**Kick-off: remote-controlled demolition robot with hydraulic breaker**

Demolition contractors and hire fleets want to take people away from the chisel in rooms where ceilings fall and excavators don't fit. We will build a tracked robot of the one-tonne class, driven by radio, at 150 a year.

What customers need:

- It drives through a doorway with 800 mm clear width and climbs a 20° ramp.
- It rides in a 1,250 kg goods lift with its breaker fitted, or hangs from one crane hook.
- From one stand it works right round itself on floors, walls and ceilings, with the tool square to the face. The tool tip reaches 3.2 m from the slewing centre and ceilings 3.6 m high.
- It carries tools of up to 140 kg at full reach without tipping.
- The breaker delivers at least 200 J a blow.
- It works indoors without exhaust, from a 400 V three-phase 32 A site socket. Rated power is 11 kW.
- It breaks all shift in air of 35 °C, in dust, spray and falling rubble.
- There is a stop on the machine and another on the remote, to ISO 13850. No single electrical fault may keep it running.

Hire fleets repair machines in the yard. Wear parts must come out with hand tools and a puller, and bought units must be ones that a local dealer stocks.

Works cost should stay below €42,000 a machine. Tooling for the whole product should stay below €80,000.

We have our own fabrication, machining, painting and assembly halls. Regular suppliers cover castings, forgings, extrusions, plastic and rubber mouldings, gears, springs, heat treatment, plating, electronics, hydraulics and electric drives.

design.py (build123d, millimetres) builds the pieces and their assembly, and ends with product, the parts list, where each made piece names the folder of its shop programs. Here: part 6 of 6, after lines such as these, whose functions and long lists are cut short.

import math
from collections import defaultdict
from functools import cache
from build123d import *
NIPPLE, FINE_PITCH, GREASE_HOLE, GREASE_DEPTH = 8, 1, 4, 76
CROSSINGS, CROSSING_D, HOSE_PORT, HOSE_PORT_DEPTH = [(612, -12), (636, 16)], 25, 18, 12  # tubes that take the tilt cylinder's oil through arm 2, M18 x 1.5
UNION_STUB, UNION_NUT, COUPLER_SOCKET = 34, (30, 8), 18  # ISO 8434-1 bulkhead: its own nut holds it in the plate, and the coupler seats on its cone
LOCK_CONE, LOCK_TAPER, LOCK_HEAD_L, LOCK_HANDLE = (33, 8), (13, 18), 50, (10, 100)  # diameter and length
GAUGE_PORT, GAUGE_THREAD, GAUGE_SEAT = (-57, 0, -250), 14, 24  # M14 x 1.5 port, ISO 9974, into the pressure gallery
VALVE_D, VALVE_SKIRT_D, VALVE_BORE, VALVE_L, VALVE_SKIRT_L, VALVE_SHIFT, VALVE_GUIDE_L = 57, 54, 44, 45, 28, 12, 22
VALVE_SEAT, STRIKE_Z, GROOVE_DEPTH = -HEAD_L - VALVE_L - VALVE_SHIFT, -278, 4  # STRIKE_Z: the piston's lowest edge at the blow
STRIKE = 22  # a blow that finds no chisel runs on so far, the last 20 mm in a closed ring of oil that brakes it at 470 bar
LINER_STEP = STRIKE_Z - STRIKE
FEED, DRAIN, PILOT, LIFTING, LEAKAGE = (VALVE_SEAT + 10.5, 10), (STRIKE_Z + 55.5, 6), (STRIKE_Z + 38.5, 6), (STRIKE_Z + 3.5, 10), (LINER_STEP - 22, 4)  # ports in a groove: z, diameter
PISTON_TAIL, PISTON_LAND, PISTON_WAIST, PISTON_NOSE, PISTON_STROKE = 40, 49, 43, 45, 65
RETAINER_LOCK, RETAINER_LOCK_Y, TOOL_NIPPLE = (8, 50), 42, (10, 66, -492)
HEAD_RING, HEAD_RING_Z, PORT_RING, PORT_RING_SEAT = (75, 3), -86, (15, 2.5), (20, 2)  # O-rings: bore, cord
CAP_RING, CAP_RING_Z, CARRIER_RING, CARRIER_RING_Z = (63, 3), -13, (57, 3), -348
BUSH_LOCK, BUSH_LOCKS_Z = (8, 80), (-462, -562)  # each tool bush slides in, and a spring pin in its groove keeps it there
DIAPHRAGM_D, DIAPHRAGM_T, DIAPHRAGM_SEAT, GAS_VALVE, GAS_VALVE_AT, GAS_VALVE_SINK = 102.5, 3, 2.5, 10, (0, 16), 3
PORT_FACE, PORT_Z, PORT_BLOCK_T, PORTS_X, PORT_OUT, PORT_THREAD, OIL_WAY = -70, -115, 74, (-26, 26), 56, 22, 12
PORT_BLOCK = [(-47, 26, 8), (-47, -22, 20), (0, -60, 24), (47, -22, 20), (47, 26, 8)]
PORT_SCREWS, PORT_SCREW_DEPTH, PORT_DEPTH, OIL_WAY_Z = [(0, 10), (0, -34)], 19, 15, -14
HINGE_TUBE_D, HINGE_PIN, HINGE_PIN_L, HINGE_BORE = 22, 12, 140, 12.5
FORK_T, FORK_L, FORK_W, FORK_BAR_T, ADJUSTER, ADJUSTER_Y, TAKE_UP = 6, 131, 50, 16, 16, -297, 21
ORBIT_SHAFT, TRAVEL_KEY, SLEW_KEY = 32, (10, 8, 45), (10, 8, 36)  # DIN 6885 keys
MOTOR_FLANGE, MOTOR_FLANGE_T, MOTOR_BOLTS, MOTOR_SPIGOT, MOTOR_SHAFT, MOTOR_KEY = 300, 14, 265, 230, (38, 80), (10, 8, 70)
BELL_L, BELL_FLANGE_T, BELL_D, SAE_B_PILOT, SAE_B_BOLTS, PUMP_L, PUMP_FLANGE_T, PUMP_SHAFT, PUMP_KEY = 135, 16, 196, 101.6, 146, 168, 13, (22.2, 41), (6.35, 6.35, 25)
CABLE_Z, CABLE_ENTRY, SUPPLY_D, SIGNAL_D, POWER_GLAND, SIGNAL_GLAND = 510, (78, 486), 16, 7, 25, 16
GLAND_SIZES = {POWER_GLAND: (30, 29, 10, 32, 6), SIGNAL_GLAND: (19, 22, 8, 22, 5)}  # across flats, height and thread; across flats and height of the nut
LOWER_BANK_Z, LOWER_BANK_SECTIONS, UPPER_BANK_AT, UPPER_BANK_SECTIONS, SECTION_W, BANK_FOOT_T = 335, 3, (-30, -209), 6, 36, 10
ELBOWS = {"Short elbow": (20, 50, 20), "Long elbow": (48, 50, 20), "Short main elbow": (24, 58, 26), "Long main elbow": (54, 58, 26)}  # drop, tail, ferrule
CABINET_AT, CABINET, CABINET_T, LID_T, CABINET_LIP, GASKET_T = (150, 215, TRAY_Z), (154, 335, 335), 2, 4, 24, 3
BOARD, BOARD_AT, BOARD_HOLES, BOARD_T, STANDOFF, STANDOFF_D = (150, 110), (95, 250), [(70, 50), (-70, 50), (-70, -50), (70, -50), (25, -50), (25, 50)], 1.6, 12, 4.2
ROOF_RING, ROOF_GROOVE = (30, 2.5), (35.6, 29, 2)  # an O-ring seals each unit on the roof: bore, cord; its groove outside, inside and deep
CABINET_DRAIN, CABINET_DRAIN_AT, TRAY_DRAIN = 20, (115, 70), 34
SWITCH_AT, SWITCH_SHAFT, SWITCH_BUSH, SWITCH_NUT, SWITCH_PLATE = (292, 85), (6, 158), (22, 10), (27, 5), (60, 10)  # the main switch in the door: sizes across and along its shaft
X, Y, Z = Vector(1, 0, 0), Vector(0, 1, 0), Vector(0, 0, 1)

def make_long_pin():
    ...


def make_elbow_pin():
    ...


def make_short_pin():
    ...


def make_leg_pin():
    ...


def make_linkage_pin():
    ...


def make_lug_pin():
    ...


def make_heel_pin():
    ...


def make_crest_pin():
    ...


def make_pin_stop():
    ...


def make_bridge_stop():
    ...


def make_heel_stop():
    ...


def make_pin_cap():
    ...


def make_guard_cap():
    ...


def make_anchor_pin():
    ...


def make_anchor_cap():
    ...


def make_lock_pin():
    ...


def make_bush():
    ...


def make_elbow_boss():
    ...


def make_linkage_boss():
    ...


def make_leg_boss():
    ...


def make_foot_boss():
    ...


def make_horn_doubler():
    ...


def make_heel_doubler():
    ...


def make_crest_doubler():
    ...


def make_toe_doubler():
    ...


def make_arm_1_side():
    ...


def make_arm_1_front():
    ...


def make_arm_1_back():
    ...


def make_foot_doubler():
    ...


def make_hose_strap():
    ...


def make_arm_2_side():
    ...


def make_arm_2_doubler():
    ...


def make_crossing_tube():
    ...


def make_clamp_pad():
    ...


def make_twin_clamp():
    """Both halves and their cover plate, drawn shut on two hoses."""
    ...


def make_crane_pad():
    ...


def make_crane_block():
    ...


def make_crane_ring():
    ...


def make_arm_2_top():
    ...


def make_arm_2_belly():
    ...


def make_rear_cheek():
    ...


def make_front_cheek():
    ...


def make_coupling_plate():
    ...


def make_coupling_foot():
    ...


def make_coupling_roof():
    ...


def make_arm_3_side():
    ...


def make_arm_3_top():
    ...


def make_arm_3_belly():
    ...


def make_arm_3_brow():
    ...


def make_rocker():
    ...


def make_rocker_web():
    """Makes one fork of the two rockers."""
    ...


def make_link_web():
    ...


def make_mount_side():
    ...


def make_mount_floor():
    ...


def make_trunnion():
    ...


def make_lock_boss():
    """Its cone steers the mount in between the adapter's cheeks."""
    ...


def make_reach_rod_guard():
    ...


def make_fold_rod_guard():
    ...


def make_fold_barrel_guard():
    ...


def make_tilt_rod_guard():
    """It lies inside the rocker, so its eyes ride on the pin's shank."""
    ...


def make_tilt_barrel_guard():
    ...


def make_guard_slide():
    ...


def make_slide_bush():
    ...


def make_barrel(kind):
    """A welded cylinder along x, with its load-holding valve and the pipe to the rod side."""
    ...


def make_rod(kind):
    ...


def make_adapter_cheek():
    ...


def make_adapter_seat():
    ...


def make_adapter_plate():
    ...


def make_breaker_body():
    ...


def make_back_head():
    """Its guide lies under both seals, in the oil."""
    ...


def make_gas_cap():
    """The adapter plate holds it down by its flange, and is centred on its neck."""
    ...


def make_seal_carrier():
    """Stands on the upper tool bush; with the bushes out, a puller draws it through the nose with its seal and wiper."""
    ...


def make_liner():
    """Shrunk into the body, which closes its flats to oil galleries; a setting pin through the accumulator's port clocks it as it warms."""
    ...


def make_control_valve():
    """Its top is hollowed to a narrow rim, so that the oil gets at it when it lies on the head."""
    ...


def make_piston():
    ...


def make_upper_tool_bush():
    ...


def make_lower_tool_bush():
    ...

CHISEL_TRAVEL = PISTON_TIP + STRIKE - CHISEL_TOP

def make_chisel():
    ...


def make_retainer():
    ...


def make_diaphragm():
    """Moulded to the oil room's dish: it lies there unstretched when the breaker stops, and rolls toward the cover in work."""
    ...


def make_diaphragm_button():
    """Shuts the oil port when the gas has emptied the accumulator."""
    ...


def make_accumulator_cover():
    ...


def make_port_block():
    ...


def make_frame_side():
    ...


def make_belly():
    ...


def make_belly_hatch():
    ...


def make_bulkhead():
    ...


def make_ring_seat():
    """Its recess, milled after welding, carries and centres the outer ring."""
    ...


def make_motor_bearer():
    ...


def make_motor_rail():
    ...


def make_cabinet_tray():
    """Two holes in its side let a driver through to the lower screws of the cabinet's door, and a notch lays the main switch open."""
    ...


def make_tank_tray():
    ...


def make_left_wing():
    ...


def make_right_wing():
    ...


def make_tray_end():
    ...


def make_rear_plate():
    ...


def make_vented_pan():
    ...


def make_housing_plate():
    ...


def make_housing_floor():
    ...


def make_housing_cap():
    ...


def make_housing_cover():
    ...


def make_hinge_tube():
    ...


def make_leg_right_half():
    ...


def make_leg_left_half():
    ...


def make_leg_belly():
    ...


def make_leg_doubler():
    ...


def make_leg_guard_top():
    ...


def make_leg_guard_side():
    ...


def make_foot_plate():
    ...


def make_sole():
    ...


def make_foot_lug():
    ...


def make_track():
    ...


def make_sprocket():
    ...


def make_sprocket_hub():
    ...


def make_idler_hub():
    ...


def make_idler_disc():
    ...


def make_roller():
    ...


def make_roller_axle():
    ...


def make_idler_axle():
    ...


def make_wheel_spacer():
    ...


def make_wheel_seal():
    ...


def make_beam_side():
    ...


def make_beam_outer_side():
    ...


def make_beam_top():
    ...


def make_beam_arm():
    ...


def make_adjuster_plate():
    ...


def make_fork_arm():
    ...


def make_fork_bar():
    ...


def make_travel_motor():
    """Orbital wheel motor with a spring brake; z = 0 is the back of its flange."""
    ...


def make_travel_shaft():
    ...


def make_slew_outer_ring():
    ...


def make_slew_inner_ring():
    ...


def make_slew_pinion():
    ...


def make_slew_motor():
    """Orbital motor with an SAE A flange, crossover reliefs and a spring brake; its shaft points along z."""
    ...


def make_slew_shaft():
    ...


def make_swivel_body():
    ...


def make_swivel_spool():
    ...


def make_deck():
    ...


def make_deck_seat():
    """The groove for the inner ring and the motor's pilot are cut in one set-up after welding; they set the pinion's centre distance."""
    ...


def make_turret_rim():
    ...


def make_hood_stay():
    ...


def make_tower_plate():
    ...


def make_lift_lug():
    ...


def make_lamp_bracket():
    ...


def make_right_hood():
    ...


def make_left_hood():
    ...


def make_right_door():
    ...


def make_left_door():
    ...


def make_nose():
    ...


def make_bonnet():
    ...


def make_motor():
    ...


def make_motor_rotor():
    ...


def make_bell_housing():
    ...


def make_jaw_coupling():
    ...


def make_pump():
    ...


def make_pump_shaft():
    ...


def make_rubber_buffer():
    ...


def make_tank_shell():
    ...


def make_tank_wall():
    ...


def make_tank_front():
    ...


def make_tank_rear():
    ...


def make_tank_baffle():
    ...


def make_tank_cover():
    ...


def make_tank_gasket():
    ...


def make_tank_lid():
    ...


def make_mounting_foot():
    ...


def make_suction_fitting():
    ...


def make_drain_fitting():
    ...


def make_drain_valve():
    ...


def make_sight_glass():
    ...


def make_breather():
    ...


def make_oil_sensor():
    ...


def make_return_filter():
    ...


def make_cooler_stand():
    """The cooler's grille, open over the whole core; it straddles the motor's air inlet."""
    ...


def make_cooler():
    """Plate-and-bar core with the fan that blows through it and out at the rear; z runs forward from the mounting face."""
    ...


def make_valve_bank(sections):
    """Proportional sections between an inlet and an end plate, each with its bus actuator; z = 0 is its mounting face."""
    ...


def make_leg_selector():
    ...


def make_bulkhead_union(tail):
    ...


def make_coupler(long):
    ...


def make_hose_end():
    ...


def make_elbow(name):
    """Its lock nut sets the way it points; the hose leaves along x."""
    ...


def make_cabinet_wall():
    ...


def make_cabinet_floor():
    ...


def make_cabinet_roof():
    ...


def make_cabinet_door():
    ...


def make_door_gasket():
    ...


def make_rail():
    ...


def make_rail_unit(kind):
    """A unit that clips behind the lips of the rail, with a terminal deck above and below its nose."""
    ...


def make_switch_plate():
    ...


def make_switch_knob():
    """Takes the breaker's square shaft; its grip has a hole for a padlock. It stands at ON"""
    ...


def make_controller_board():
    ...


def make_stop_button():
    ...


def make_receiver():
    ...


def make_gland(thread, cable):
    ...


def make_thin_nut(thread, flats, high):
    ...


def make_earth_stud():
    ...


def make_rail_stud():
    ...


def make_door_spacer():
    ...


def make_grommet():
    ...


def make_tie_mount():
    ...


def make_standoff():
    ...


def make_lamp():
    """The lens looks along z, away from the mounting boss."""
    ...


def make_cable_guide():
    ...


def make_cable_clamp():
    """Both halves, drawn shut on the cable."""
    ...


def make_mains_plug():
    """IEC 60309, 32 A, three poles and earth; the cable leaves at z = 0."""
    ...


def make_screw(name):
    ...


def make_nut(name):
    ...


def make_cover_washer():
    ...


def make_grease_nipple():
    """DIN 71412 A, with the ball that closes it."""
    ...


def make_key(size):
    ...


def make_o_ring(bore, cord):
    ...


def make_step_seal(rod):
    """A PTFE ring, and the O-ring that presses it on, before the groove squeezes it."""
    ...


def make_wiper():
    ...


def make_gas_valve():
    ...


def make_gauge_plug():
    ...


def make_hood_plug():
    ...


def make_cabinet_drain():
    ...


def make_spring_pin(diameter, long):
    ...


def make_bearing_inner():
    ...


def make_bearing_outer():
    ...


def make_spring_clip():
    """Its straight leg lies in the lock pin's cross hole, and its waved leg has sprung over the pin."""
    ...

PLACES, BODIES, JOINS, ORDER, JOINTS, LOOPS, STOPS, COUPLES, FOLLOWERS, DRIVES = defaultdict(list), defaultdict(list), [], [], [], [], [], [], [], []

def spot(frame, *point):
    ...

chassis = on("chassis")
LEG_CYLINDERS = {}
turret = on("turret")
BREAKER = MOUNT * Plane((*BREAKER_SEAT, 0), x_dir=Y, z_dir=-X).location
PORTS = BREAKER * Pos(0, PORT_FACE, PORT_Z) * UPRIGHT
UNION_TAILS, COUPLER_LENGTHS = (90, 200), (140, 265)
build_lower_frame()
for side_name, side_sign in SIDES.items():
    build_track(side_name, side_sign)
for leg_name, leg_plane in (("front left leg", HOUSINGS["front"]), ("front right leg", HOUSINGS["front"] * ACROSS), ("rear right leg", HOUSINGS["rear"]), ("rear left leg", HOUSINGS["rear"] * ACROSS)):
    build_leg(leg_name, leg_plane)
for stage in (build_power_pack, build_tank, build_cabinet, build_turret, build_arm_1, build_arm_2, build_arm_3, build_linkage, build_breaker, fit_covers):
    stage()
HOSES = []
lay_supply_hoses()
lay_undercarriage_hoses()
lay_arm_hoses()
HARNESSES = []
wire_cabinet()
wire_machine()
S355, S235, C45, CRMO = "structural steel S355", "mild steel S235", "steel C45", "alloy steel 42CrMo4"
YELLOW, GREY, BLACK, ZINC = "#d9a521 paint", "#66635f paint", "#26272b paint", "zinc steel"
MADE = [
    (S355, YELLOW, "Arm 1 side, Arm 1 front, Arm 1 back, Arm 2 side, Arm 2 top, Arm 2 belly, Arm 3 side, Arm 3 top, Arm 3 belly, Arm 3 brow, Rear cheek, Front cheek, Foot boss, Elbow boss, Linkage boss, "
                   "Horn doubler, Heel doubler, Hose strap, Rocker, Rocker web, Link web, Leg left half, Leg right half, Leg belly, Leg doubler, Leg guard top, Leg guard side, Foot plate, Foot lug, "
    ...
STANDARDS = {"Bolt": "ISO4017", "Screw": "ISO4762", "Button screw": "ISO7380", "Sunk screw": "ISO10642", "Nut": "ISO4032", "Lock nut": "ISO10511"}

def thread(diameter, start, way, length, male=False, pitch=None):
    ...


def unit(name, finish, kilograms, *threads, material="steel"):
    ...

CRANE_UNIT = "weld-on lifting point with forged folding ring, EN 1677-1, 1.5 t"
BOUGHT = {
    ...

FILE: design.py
    **{name: {"bought": f"ORING {bore}x{cord}", "material": "rubber NBR"} for name, (bore, cord) in
       (("Head O-ring", HEAD_RING), ("Port O-ring", PORT_RING), ("Cap O-ring", CAP_RING), ("Carrier O-ring", CARRIER_RING), ("Roof O-ring", ROOF_RING))},
    "Retainer lock": unit("slotted spring pin ISO 8752 8 x 50, heavy duty", "blackened steel", 0.012),
    "Lock pin handle": unit("slotted spring pin ISO 8752 10 x 100", "blackened steel", 0.04),
    "Wiper": unit("rod wiper ISO 6195, 45 x 53 x 5", "black rubber", 0.003, material="rubber NBR"),
    "Cable clamp": unit("clamp DIN 3015-1 group 2 for 16 mm, a pair of ribbed aluminium halves", "aluminium", 0.09, material="aluminium"),
    "Gas valve": unit("nitrogen charging valve M10 x 1 with captive seal, 250 bar", ZINC, 0.008, thread(GAS_VALVE, (0, 0, 0), -Z, 10, True, FINE_PITCH)),
    "Gauge plug": unit("screw plug ISO 9974-4, M14 x 1.5, with captive seal, 400 bar", ZINC, 0.02, thread(GAUGE_THREAD, (0, 0, 0), -Z, 14, True)),
    "Hood plug": unit("snap-in blanking plug for a 14 mm hole", "#d9a521 plastic", 0.001, material="PA6"),
    "Cabinet drain": unit("breather drain plug M20 x 1.5, IP66", "grey plastic", 0.006, thread(CABINET_DRAIN, (0, 0, 0), -Z, LID_T, True), material="PA6"),
    "Gas seal": unit(f"gas-tight PTFE rod seal with X-ring and O-ring, ISO 7425-2, rod {PISTON_TAIL}, 15 m/s", "black rubber", 0.005, material="rubber NBR"),
    "Bush lock": unit("slotted spring pin ISO 8752 8 x 80, heavy duty", "blackened steel", 0.019),
    "Wheel seal": unit("radial shaft seal with dust lip, DIN 3760 AS 32 x 52 x 7", "black rubber", 0.016, material="rubber NBR"),
    "Twin clamp": unit("twin clamp DIN 3015-3 group 2 for two 15 mm hoses, with cover plate", "black plastic", 0.05, material="PP"),
    "Crane block": unit(CRANE_UNIT, BLACK, 0.15, material=S355),
    "Crane ring": unit(CRANE_UNIT, BLACK, 0.25),
    **{name: unit(f"adjustable elbow M18 x 1.5, drop {drop}, with crimped DN{12 if 'main' in name else 8} hose end, 315 bar", ZINC, ferrule * (drop + tail) / 12000, thread(HOSE_PORT, (0, 0, 0), -Z, HOSE_PORT_DEPTH, True))
       for name, (drop, tail, ferrule) in ELBOWS.items()},
    "Earth stud": unit("earthing weld stud M5 x 16, ISO 13918 PT, with nuts and toothed washer", "copper plated steel", 0.005, material=S235),
    "Rail stud": {"bought": "STUD M4x8"},
    "Door spacer": unit("spacer ring 4.3 x 8 x 2", "steel", 0.0006, material=S235),
    "Grommet": unit("rubber grommet for a 30 mm hole, 30 x 22, 10 mm panel", "black rubber", 0.006, material="rubber NBR"),
    "Mains plug": unit("plug IEC 60309, 400 V 32 A, three poles and earth, with phase inverter, IP67", "red plastic", 0.3, material="PA6"),
    "Tie mount": unit("self-adhesive cable tie mount 25 x 25", "black plastic", 0.002, material="PA6"),
    "Standoff": {"bought": f"STANDOFF M3x{CABINET_T + STANDOFF}"},
}
PIECES = {name: {"folder": name.lower().replace(" ", "_"), "material": material, "finish": finish} for material, finish, names in MADE for name in names.split(", ")}
PIECES["Adjuster plate"]["threads"] = [thread(ADJUSTER, (0, 0, 0), Z, FORK_BAR_T)]
PIECES |= BOUGHT | {name: {"bought": f"{STANDARDS[name.split(' M')[0]]} M{name.split(' M')[1]}"} for name in PLACES if name.split(" M")[0] in STANDARDS}

LEGS = [name for name in LEG_CYLINDERS]
TURNING = PILOT[0] - PILOT[1] / 2 - LINER_STEP  # the piston's lift at which the sleeve rises
BLOW = [{"move": move, "seconds": seconds} for move, seconds in (
    ({"piston": TURNING, "chisel": CHISEL_TRAVEL}, 0.1), ({"control valve": VALVE_SHIFT}, 0.04), ({"piston": STRIKE - 10, "chisel": CHISEL_TRAVEL - 10}, 0.04), ({"control valve": 0}, 0.04))]
PRESSURE_PORT, RETURN_PORT = (spot(PORTS, x, PORT_BLOCK[0][1] - PORT_DEPTH, PORT_OUT) for x in PORTS_X)
UPPER_ROOM = spot(BREAKER, (PISTON_TAIL + PISTON_LAND) / 4, 0, VALVE_SEAT - 10)
FLOWS = [{"of": "hydraulic oil", "bar": 135, "in": PRESSURE_PORT, "out": spot(BREAKER, (PISTON_LAND + GROOVE_DEPTH) / 2, 0, LIFTING[0])},
         {"of": "hydraulic oil", "bar": 135, "in": PRESSURE_PORT, "out": UPPER_ROOM, "open": {"control valve": VALVE_SHIFT}, "shut": {"control valve": 0}},
         {"of": "hydraulic oil", "bar": 10, "in": UPPER_ROOM, "out": RETURN_PORT, "open": {"control valve": 0}}]

if __name__ == "__main__":
    def at(name, piece):
        return [place * piece for place in PLACES[name]]

    assembly = Compound(children=[
        *at("Belly", make_belly()),  # Belly
        *at("Bulkhead", make_bulkhead()),  # Bulkhead
        *at("Frame side", make_frame_side()),  # Frame side
        *at("Motor bearer", make_motor_bearer()),  # Motor bearer
        *at("Ring seat", make_ring_seat()),  # Ring seat
        *at("Beam top", make_beam_top()),  # Beam top
        *at("Adjuster plate", make_adjuster_plate()),  # Adjuster plate
        *at("Beam side", make_beam_side()),  # Beam side
        *at("Beam outer side", make_beam_outer_side()),  # Beam outer side
        *at("Beam arm", make_beam_arm()),  # Beam arm
        *at("Cabinet tray", make_cabinet_tray()),  # Cabinet tray
        *at("Tray end", make_tray_end()),  # Tray end
        *at("Left wing", make_left_wing()),  # Left wing
        *at("Tank tray", make_tank_tray()),  # Tank tray
        *at("Right wing", make_right_wing()),  # Right wing
        *at("Rear plate", make_rear_plate()),  # Rear plate
        *at("Vented pan", make_vented_pan()),  # Vented pan
        *at("Earth stud", make_earth_stud()),  # Earth stud
        *at("Housing floor", make_housing_floor()),  # Housing floor
        *at("Housing plate", make_housing_plate()),  # Housing plate
        *at("Housing cap", make_housing_cap()),  # Housing cap
        *at("Leg boss", make_leg_boss()),  # Leg boss
        *at("Hinge tube", make_hinge_tube()),  # Hinge tube
        *at("Bush", make_bush()),  # Bush
        *at("Travel motor", make_travel_motor()),  # Travel motor
        *at("Travel motor shaft", make_travel_shaft()),  # Travel motor shaft
        *at("Screw M10x25", make_screw("ISO4762 M10x25")),  # Screw M10x25
        *at("Sprocket key", make_key(TRAVEL_KEY)),  # Sprocket key
        *at("Sprocket hub", make_sprocket_hub()),  # Sprocket hub
        *at("Sprocket", make_sprocket()),  # Sprocket
        *at("Pin cap", make_pin_cap()),  # Pin cap
        *at("Bolt M10x20", make_screw("ISO4017 M10x20")),  # Bolt M10x20
        *at("Fork bar", make_fork_bar()),  # Fork bar
        *at("Fork arm", make_fork_arm()),  # Fork arm
        *at("Idler hub", make_idler_hub()),  # Idler hub
        *at("Idler disc", make_idler_disc()),  # Idler disc
        *at("Idler axle", make_idler_axle()),  # Idler axle
        *at("Bearing inner ring", make_bearing_inner()),  # Bearing inner ring
        *at("Bearing outer ring", make_bearing_outer()),  # Bearing outer ring
        *at("Bolt M12x30", make_screw("ISO4017 M12x30")),  # Bolt M12x30
        *at("Bolt M16x70", make_screw("ISO4017 M16x70")),  # Bolt M16x70
        *at("Nut M16", make_nut("ISO4032 M16")),  # Nut M16
        *at("Track", make_track()),  # Track
        *at("Roller", make_roller()),  # Roller

        *at("Roller axle", make_roller_axle()),  # Roller axle
        *at("Bolt M12x25", make_screw("ISO4017 M12x25")),  # Bolt M12x25
        *at("Leg cylinder barrel", make_barrel("Leg")),  # Leg cylinder barrel
        *at("Leg cylinder rod", make_rod("Leg")),  # Leg cylinder rod
        *at("Anchor pin", make_anchor_pin()),  # Anchor pin
        *at("Anchor cap", make_anchor_cap()),  # Anchor cap
        *at("Sunk screw M6x16", make_screw("ISO10642 M6x16")),  # Sunk screw M6x16
        *at("Leg left half", make_leg_left_half()),  # Leg left half
        *at("Leg belly", make_leg_belly()),  # Leg belly
        *at("Leg right half", make_leg_right_half()),  # Leg right half
        *at("Leg doubler", make_leg_doubler()),  # Leg doubler
        *at("Leg pin", make_leg_pin()),  # Leg pin
        *at("Grease nipple", make_grease_nipple()),  # Grease nipple
        *at("Foot plate", make_foot_plate()),  # Foot plate
        *at("Foot lug", make_foot_lug()),  # Foot lug
        *at("Sole", make_sole()),  # Sole
        *at("Short pin", make_short_pin()),  # Short pin
        *at("Leg guard top", make_leg_guard_top()),  # Leg guard top
        *at("Leg guard side", make_leg_guard_side()),  # Leg guard side
        *at("Spring pin", make_spring_pin(HINGE_PIN, HINGE_PIN_L)),  # Spring pin
        *at("Leg selector", make_leg_selector()),  # Leg selector
        *at("Button screw M6x16", make_screw("ISO7380 M6x16")),  # Button screw M6x16
        *at("Rubber buffer", make_rubber_buffer()),  # Rubber buffer
        *at("Motor", make_motor()),  # Motor
        *at("Motor rotor", make_motor_rotor()),  # Motor rotor
        *at("Motor key", make_key(MOTOR_KEY)),  # Motor key
        *at("Jaw coupling", make_jaw_coupling()),  # Jaw coupling
        *at("Bell housing", make_bell_housing()),  # Bell housing
        *at("Motor rail", make_motor_rail()),  # Motor rail
        *at("Screw M10x40", make_screw("ISO4762 M10x40")),  # Screw M10x40
        *at("Lock nut M10", make_nut("ISO10511 M10")),  # Lock nut M10
        *at("Screw M10x20", make_screw("ISO4762 M10x20")),  # Screw M10x20
        *at("Bolt M10x25", make_screw("ISO4017 M10x25")),  # Bolt M10x25
        *at("Pump", make_pump()),  # Pump
        *at("Pump shaft", make_pump_shaft()),  # Pump shaft
        *at("Pump key", make_key(PUMP_KEY)),  # Pump key
        *at("Screw M12x30", make_screw("ISO4762 M12x30")),  # Screw M12x30
        *at("Lower valve bank", make_valve_bank(LOWER_BANK_SECTIONS)),  # Lower valve bank
        *at("Screw M8x20", make_screw("ISO4762 M8x20")),  # Screw M8x20
        *at("Tank shell", make_tank_shell()),  # Tank shell
        *at("Tank wall", make_tank_wall()),  # Tank wall
        *at("Tank front", make_tank_front()),  # Tank front
        *at("Tank rear", make_tank_rear()),  # Tank rear
        *at("Tank baffle", make_tank_baffle()),  # Tank baffle
        *at("Tank gasket", make_tank_gasket()),  # Tank gasket
        *at("Tank cover", make_tank_cover()),  # Tank cover
        *at("Drain valve", make_drain_valve()),  # Drain valve
        *at("Tank lid", make_tank_lid()),  # Tank lid
        *at("Mounting foot", make_mounting_foot()),  # Mounting foot
        *at("Suction fitting", make_suction_fitting()),  # Suction fitting
        *at("Drain fitting", make_drain_fitting()),  # Drain fitting
        *at("Sight glass", make_sight_glass()),  # Sight glass
        *at("Return filter", make_return_filter()),  # Return filter
        *at("Breather", make_breather()),  # Breather
        *at("Oil sensor", make_oil_sensor()),  # Oil sensor
        *at("Screw M8x16", make_screw("ISO4762 M8x16")),  # Screw M8x16
        *at("Lock nut M8", make_nut("ISO10511 M8")),  # Lock nut M8
        *at("Cooler stand", make_cooler_stand()),  # Cooler stand
        *at("Gland M25", make_gland(POWER_GLAND, SUPPLY_D)),  # Gland M25
        *at("Cabinet wall", make_cabinet_wall()),  # Cabinet wall
        *at("Cabinet floor", make_cabinet_floor()),  # Cabinet floor
        *at("Cabinet roof", make_cabinet_roof()),  # Cabinet roof
        *at("Tie mount", make_tie_mount()),  # Tie mount
        *at("Grommet", make_grommet()),  # Grommet
        *at("Rail stud", make_rail_stud()),  # Rail stud
        *at("Standoff", make_standoff()),  # Standoff
        *at("Rail", make_rail()),  # Rail
        *at("Lock nut M4", make_nut("ISO10511 M4")),  # Lock nut M4
        *at("Power supply", make_rail_unit("supply")),  # Power supply
        *at("Circuit breaker", make_rail_unit("breaker")),  # Circuit breaker
        *at("Phase relay", make_rail_unit("relay")),  # Phase relay
        *at("Motor starter", make_rail_unit("starter")),  # Motor starter
        *at("Motor terminals", make_rail_unit("motor")),  # Motor terminals
        *at("Main breaker", make_rail_unit("mains")),  # Main breaker
        *at("Controller board", make_controller_board()),  # Controller board
        *at("Screw M3x6", make_screw("ISO4762 M3x6")),  # Screw M3x6
        *at("Gland nut M25", make_thin_nut(POWER_GLAND, *GLAND_SIZES[POWER_GLAND][3:])),  # Gland nut M25
        *at("Gland M16", make_gland(SIGNAL_GLAND, SIGNAL_D)),  # Gland M16
        *at("Gland nut M16", make_thin_nut(SIGNAL_GLAND, *GLAND_SIZES[SIGNAL_GLAND][3:])),  # Gland nut M16
        *at("Stop button", make_stop_button()),  # Stop button
        *at("Screw M4x8", make_screw("ISO4762 M4x8")),  # Screw M4x8
        *at("Receiver", make_receiver()),  # Receiver
        *at("Cooler", make_cooler()),  # Cooler
        *at("Cable guide", make_cable_guide()),  # Cable guide
        *at("Screw M8x25", make_screw("ISO4762 M8x25")),  # Screw M8x25
        *at("Cable clamp", make_cable_clamp()),  # Cable clamp
        *at("Screw M6x40", make_screw("ISO4762 M6x40")),  # Screw M6x40
        *at("Mains plug", make_mains_plug()),  # Mains plug
        *at("Swivel body", make_swivel_body()),  # Swivel body
        *at("Swivel spool", make_swivel_spool()),  # Swivel spool
        *at("Slew ring outer", make_slew_outer_ring()),  # Slew ring outer
        *at("Slew ring inner", make_slew_inner_ring()),  # Slew ring inner
        *at("Screw M12x40", make_screw("ISO4762 M12x40")),  # Screw M12x40
        *at("Deck", make_deck()),  # Deck
        *at("Deck seat", make_deck_seat()),  # Deck seat
        *at("Lift lug", make_lift_lug()),  # Lift lug
        *at("Tower plate", make_tower_plate()),  # Tower plate
        *at("Lamp bracket", make_lamp_bracket()),  # Lamp bracket
        *at("Turret rim", make_turret_rim()),  # Turret rim
        *at("Hood stay", make_hood_stay()),  # Hood stay
        *at("Slew motor", make_slew_motor()),  # Slew motor
        *at("Slew motor shaft", make_slew_shaft()),  # Slew motor shaft
        *at("Screw M12x35", make_screw("ISO4762 M12x35")),  # Screw M12x35
        *at("Pinion key", make_key(SLEW_KEY)),  # Pinion key
        *at("Slew pinion", make_slew_pinion()),  # Slew pinion
        *at("Arm 1 side", make_arm_1_side()),  # Arm 1 side
        *at("Arm 1 front", make_arm_1_front()),  # Arm 1 front
        *at("Arm 1 back", make_arm_1_back()),  # Arm 1 back
        *at("Foot boss", make_foot_boss()),  # Foot boss
        *at("Elbow boss", make_elbow_boss()),  # Elbow boss
        *at("Foot doubler", make_foot_doubler()),  # Foot doubler
        *at("Horn doubler", make_horn_doubler()),  # Horn doubler
        *at("Hose strap", make_hose_strap()),  # Hose strap
        *at("Reach cylinder barrel", make_barrel("Reach")),  # Reach cylinder barrel
        *at("Reach cylinder rod", make_rod("Reach")),  # Reach cylinder rod
        *at("Reach rod guard", make_reach_rod_guard()),  # Reach rod guard
        *at("Button screw M6x10", make_screw("ISO7380 M6x10")),  # Button screw M6x10
        *at("Long pin", make_long_pin()),  # Long pin
        *at("Lift cylinder barrel", make_barrel("Lift")),  # Lift cylinder barrel
        *at("Lift cylinder rod", make_rod("Lift")),  # Lift cylinder rod
        *at("Arm 2 side", make_arm_2_side()),  # Arm 2 side
        *at("Arm 2 top", make_arm_2_top()),  # Arm 2 top
        *at("Arm 2 belly", make_arm_2_belly()),  # Arm 2 belly
        *at("Rear cheek", make_rear_cheek()),  # Rear cheek
        *at("Front cheek", make_front_cheek()),  # Front cheek
        *at("Coupling plate", make_coupling_plate()),  # Coupling plate
        *at("Coupling foot", make_coupling_foot()),  # Coupling foot
        *at("Coupling roof", make_coupling_roof()),  # Coupling roof
        *at("Short bulkhead union", make_bulkhead_union(UNION_TAILS[0])),  # Short bulkhead union
        *at("Bulkhead nut", make_thin_nut(PORT_THREAD, *UNION_NUT)),  # Bulkhead nut
        *at("Short coupler", make_coupler(COUPLER_LENGTHS[0])),  # Short coupler
        *at("Long bulkhead union", make_bulkhead_union(UNION_TAILS[1])),  # Long bulkhead union
        *at("Long coupler", make_coupler(COUPLER_LENGTHS[1])),  # Long coupler
        *at("Elbow pin", make_elbow_pin()),  # Elbow pin
        *at("Lug pin", make_lug_pin()),  # Lug pin
        *at("Guard cap", make_guard_cap()),  # Guard cap
        *at("Arm 3 side", make_arm_3_side()),  # Arm 3 side
        *at("Arm 3 top", make_arm_3_top()),  # Arm 3 top
        *at("Arm 3 belly", make_arm_3_belly()),  # Arm 3 belly
        *at("Arm 3 brow", make_arm_3_brow()),  # Arm 3 brow
        *at("Linkage boss", make_linkage_boss()),  # Linkage boss
        *at("Heel doubler", make_heel_doubler()),  # Heel doubler
        *at("Fold cylinder barrel", make_barrel("Fold")),  # Fold cylinder barrel
        *at("Fold cylinder rod", make_rod("Fold")),  # Fold cylinder rod
        *at("Fold barrel guard", make_fold_barrel_guard()),  # Fold barrel guard
        *at("Fold rod guard", make_fold_rod_guard()),  # Fold rod guard
        *at("Heel pin", make_heel_pin()),  # Heel pin
        *at("Tilt cylinder barrel", make_barrel("Tilt")),  # Tilt cylinder barrel
        *at("Tilt cylinder rod", make_rod("Tilt")),  # Tilt cylinder rod
        *at("Tilt barrel guard", make_tilt_barrel_guard()),  # Tilt barrel guard
        *at("Tilt rod guard", make_tilt_rod_guard()),  # Tilt rod guard
        *at("Crest pin", make_crest_pin()),  # Crest pin
        *at("Mount floor", make_mount_floor()),  # Mount floor
        *at("Mount side", make_mount_side()),  # Mount side
        *at("Trunnion", make_trunnion()),  # Trunnion
        *at("Lock boss", make_lock_boss()),  # Lock boss
        *at("Link web", make_link_web()),  # Link web
        *at("Linkage pin", make_linkage_pin()),  # Linkage pin
        *at("Rocker", make_rocker()),  # Rocker
        *at("Rocker web", make_rocker_web()),  # Rocker web
        *at("Breaker body", make_breaker_body()),  # Breaker body
        *at("Upper tool bush", make_upper_tool_bush()),  # Upper tool bush
        *at("Lower tool bush", make_lower_tool_bush()),  # Lower tool bush
        *at("Chisel", make_chisel()),  # Chisel
        *at("Retainer", make_retainer()),  # Retainer
        *at("Retainer lock", make_spring_pin(*RETAINER_LOCK)),  # Retainer lock
        *at("Gauge plug", make_gauge_plug()),  # Gauge plug
        *at("Liner", make_liner()),  # Liner
        *at("Nose seal", make_step_seal(PISTON_NOSE)),  # Nose seal
        *at("Wiper", make_wiper()),  # Wiper
        *at("Piston", make_piston()),  # Piston
        *at("Control valve", make_control_valve()),  # Control valve
        *at("Back head", make_back_head()),  # Back head
        *at("Tail seal", make_step_seal(PISTON_TAIL)),  # Tail seal
        *at("Head O-ring", make_o_ring(*HEAD_RING)),  # Head O-ring
        *at("Diaphragm", make_diaphragm()),  # Diaphragm
        *at("Diaphragm button", make_diaphragm_button()),  # Diaphragm button
        *at("Accumulator cover", make_accumulator_cover()),  # Accumulator cover
        *at("Screw M10x30", make_screw("ISO4762 M10x30")),  # Screw M10x30
        *at("Gas valve", make_gas_valve()),  # Gas valve
        *at("Port block", make_port_block()),  # Port block
        *at("Port O-ring", make_o_ring(*PORT_RING)),  # Port O-ring
        *at("Screw M12x80", make_screw("ISO4762 M12x80")),  # Screw M12x80
        *at("Hose end", make_hose_end()),  # Hose end
        *at("Adapter plate", make_adapter_plate()),  # Adapter plate
        *at("Adapter cheek", make_adapter_cheek()),  # Adapter cheek
        *at("Adapter seat", make_adapter_seat()),  # Adapter seat
        *at("Pin stop", make_pin_stop()),  # Pin stop
        *at("Bridge stop", make_bridge_stop()),  # Bridge stop
        *at("Heel stop", make_heel_stop()),  # Heel stop
        *at("Toe doubler", make_toe_doubler()),  # Toe doubler
        *at("Crest doubler", make_crest_doubler()),  # Crest doubler
        *at("Arm 2 doubler", make_arm_2_doubler()),  # Arm 2 doubler
        *at("Crossing tube", make_crossing_tube()),  # Crossing tube
        *at("Clamp pad", make_clamp_pad()),  # Clamp pad
        *at("Twin clamp", make_twin_clamp()),  # Twin clamp
        *at("Crane pad", make_crane_pad()),  # Crane pad
        *at("Crane block", make_crane_block()),  # Crane block
        *at("Crane ring", make_crane_ring()),  # Crane ring
        *at("Guard slide", make_guard_slide()),  # Guard slide
        *at("Slide bush", make_slide_bush()),  # Slide bush
        *at("Wheel spacer", make_wheel_spacer()),  # Wheel spacer
        *at("Wheel seal", make_wheel_seal()),  # Wheel seal
        *at("Seal carrier", make_seal_carrier()),  # Seal carrier
        *at("Gas cap", make_gas_cap()),  # Gas cap
        *at("Cabinet drain", make_cabinet_drain()),  # Cabinet drain
        *at("Switch plate", make_switch_plate()),  # Switch plate
        *at("Switch knob", make_switch_knob()),  # Switch knob
        *at("Switch nut", make_thin_nut(SWITCH_BUSH[0], *SWITCH_NUT)),  # Switch nut
        *at("Gas seal", make_step_seal(PISTON_TAIL)),  # Gas seal
        *at("Cap O-ring", make_o_ring(*CAP_RING)),  # Cap O-ring
        *at("Carrier O-ring", make_o_ring(*CARRIER_RING)),  # Carrier O-ring
        *at("Roof O-ring", make_o_ring(*ROOF_RING)),  # Roof O-ring
        *at("Bush lock", make_spring_pin(*BUSH_LOCK)),  # Bush lock
        *at("Bolt M8x35", make_screw("ISO4017 M8x35")),  # Bolt M8x35
        *at("Button screw M6x20", make_screw("ISO7380 M6x20")),  # Button screw M6x20
        *at("Short elbow", make_elbow("Short elbow")),  # Short elbow
        *at("Long elbow", make_elbow("Long elbow")),  # Long elbow
        *at("Short main elbow", make_elbow("Short main elbow")),  # Short main elbow
        *at("Long main elbow", make_elbow("Long main elbow")),  # Long main elbow
        *at("Bolt M16x65", make_screw("ISO4017 M16x65")),  # Bolt M16x65
        *at("Lock nut M16", make_nut("ISO10511 M16")),  # Lock nut M16
        *at("Lock pin", make_lock_pin()),  # Lock pin
        *at("Lock pin handle", make_spring_pin(*LOCK_HANDLE)),  # Lock pin handle
        *at("Spring clip", make_spring_clip()),  # Spring clip
        *at("Upper valve bank", make_valve_bank(UPPER_BANK_SECTIONS)),  # Upper valve bank
        *at("Lamp", make_lamp()),  # Lamp
        *at("Bolt M8x16", make_screw("ISO4017 M8x16")),  # Bolt M8x16
        *at("Cabinet door", make_cabinet_door()),  # Cabinet door
        *at("Door spacer", make_door_spacer()),  # Door spacer
        *at("Door gasket", make_door_gasket()),  # Door gasket
        *at("Button screw M4x8", make_screw("ISO7380 M4x8")),  # Button screw M4x8
        *at("Belly hatch", make_belly_hatch()),  # Belly hatch
        *at("Housing cover", make_housing_cover()),  # Housing cover
        *at("Button screw M6x12", make_screw("ISO7380 M6x12")),  # Button screw M6x12
        *at("Left hood", make_left_hood()),  # Left hood
        *at("Cover washer", make_cover_washer()),  # Cover washer
        *at("Button screw M5x12", make_screw("ISO7380 M5x12")),  # Button screw M5x12
        *at("Left door", make_left_door()),  # Left door
        *at("Hood plug", make_hood_plug()),  # Hood plug
        *at("Right hood", make_right_hood()),  # Right hood
        *at("Right door", make_right_door()),  # Right door
        *at("Bonnet", make_bonnet()),  # Bonnet
        *at("Nose", make_nose()),  # Nose
    ])

    product = {
        "name": "Remote-controlled demolition robot",
        "yearly": 150,
        "pieces": PIECES,
        "bodies": dict(BODIES),
        "joins": JOINS,  # the glue on the bolts of pins and shafts is thread locker; every other screw without a lock nut has it too, and it seals those through tank and cabinet
        "joints": JOINTS,
        "loops": LOOPS,
        "stops": STOPS,
        "couples": COUPLES,
        "followers": FOLLOWERS,
        "drives": DRIVES,
        "tools": [{"on": "Mount floor-1", "at": spot(BREAKER, 0, 0, -200), "payload_kg": 140}],
        # 400 V, 3 phases: 32 A plug, 25 A main breaker (the lockable main switch, worked and reset from outside), starter, motor (22 A); a 2 A breaker feeds the phase relay and the power supply. Motor, cabinet and frame have an earth wire each.
        # +24V, from the 10 A power supply through the controller's 7.5 A fuse: receiver (J3), oil sensor (J9). +FAN, through its own 5 A fuse: fan (Q6, J8, 3.3 A).
        # SAFE, 24 V 6.2 A, through the first contacts of stop button (J2) and receiver (J3): contactor coil (J4), leg selectors (Q1 to Q4, J7, 0.5 A each), lamp (Q5, J6 and slip ring, 0.75 A),
        # lower valves (CAN, J5, 1.1 A: tracks, legs) and upper valves (CAN, J6 and slip ring, 2.1 A: slew, arm, breaker). The motors' spring brakes are let off by their oil.
        # Their second contacts break the coil's return to Q7, so no one short keeps the pump running. A test current from +24V shows whether that channel is really open while SAFE is dead.
        # The controller reads both channels and the contactor's mirror contact, and starts only if all have opened.
        "cables": HOSES,
        "harnesses": HARNESSES,
        "order": ORDER,
        "digs": ["Chisel-1"],
        "show": [
            {"move": dict.fromkeys(LEGS, 60), "seconds": 0.6},
            {"move": dict.fromkeys(LEGS, 0), "seconds": 0.8},
            {"move": {"arm 2": 25, "arm 3": 25, "tool": 30}, "seconds": 1},
            {"move": {"turret": -80, "arm 1": -45, "arm 2": 55, "arm 3": 10, "tool": 70}, "seconds": 1.6},
            *BLOW * 2,
            {"move": {"turret": 0, "arm 1": 0, "arm 2": 12, "arm 3": 0, "tool": 0, "left sprocket": 360, "right sprocket": 360}, "seconds": 1.6},
            {"move": {"arm 2": 0}, "seconds": 0.6},
            *BLOW * 4,
        ],
        "beside": ["Mains plug-1"],
        "spec": {"grams": 1090000, "volts": 400, "watts": 11000, "flows": FLOWS},  # 980 kg, and an estimated 110 kg of breaker and adapter
    }
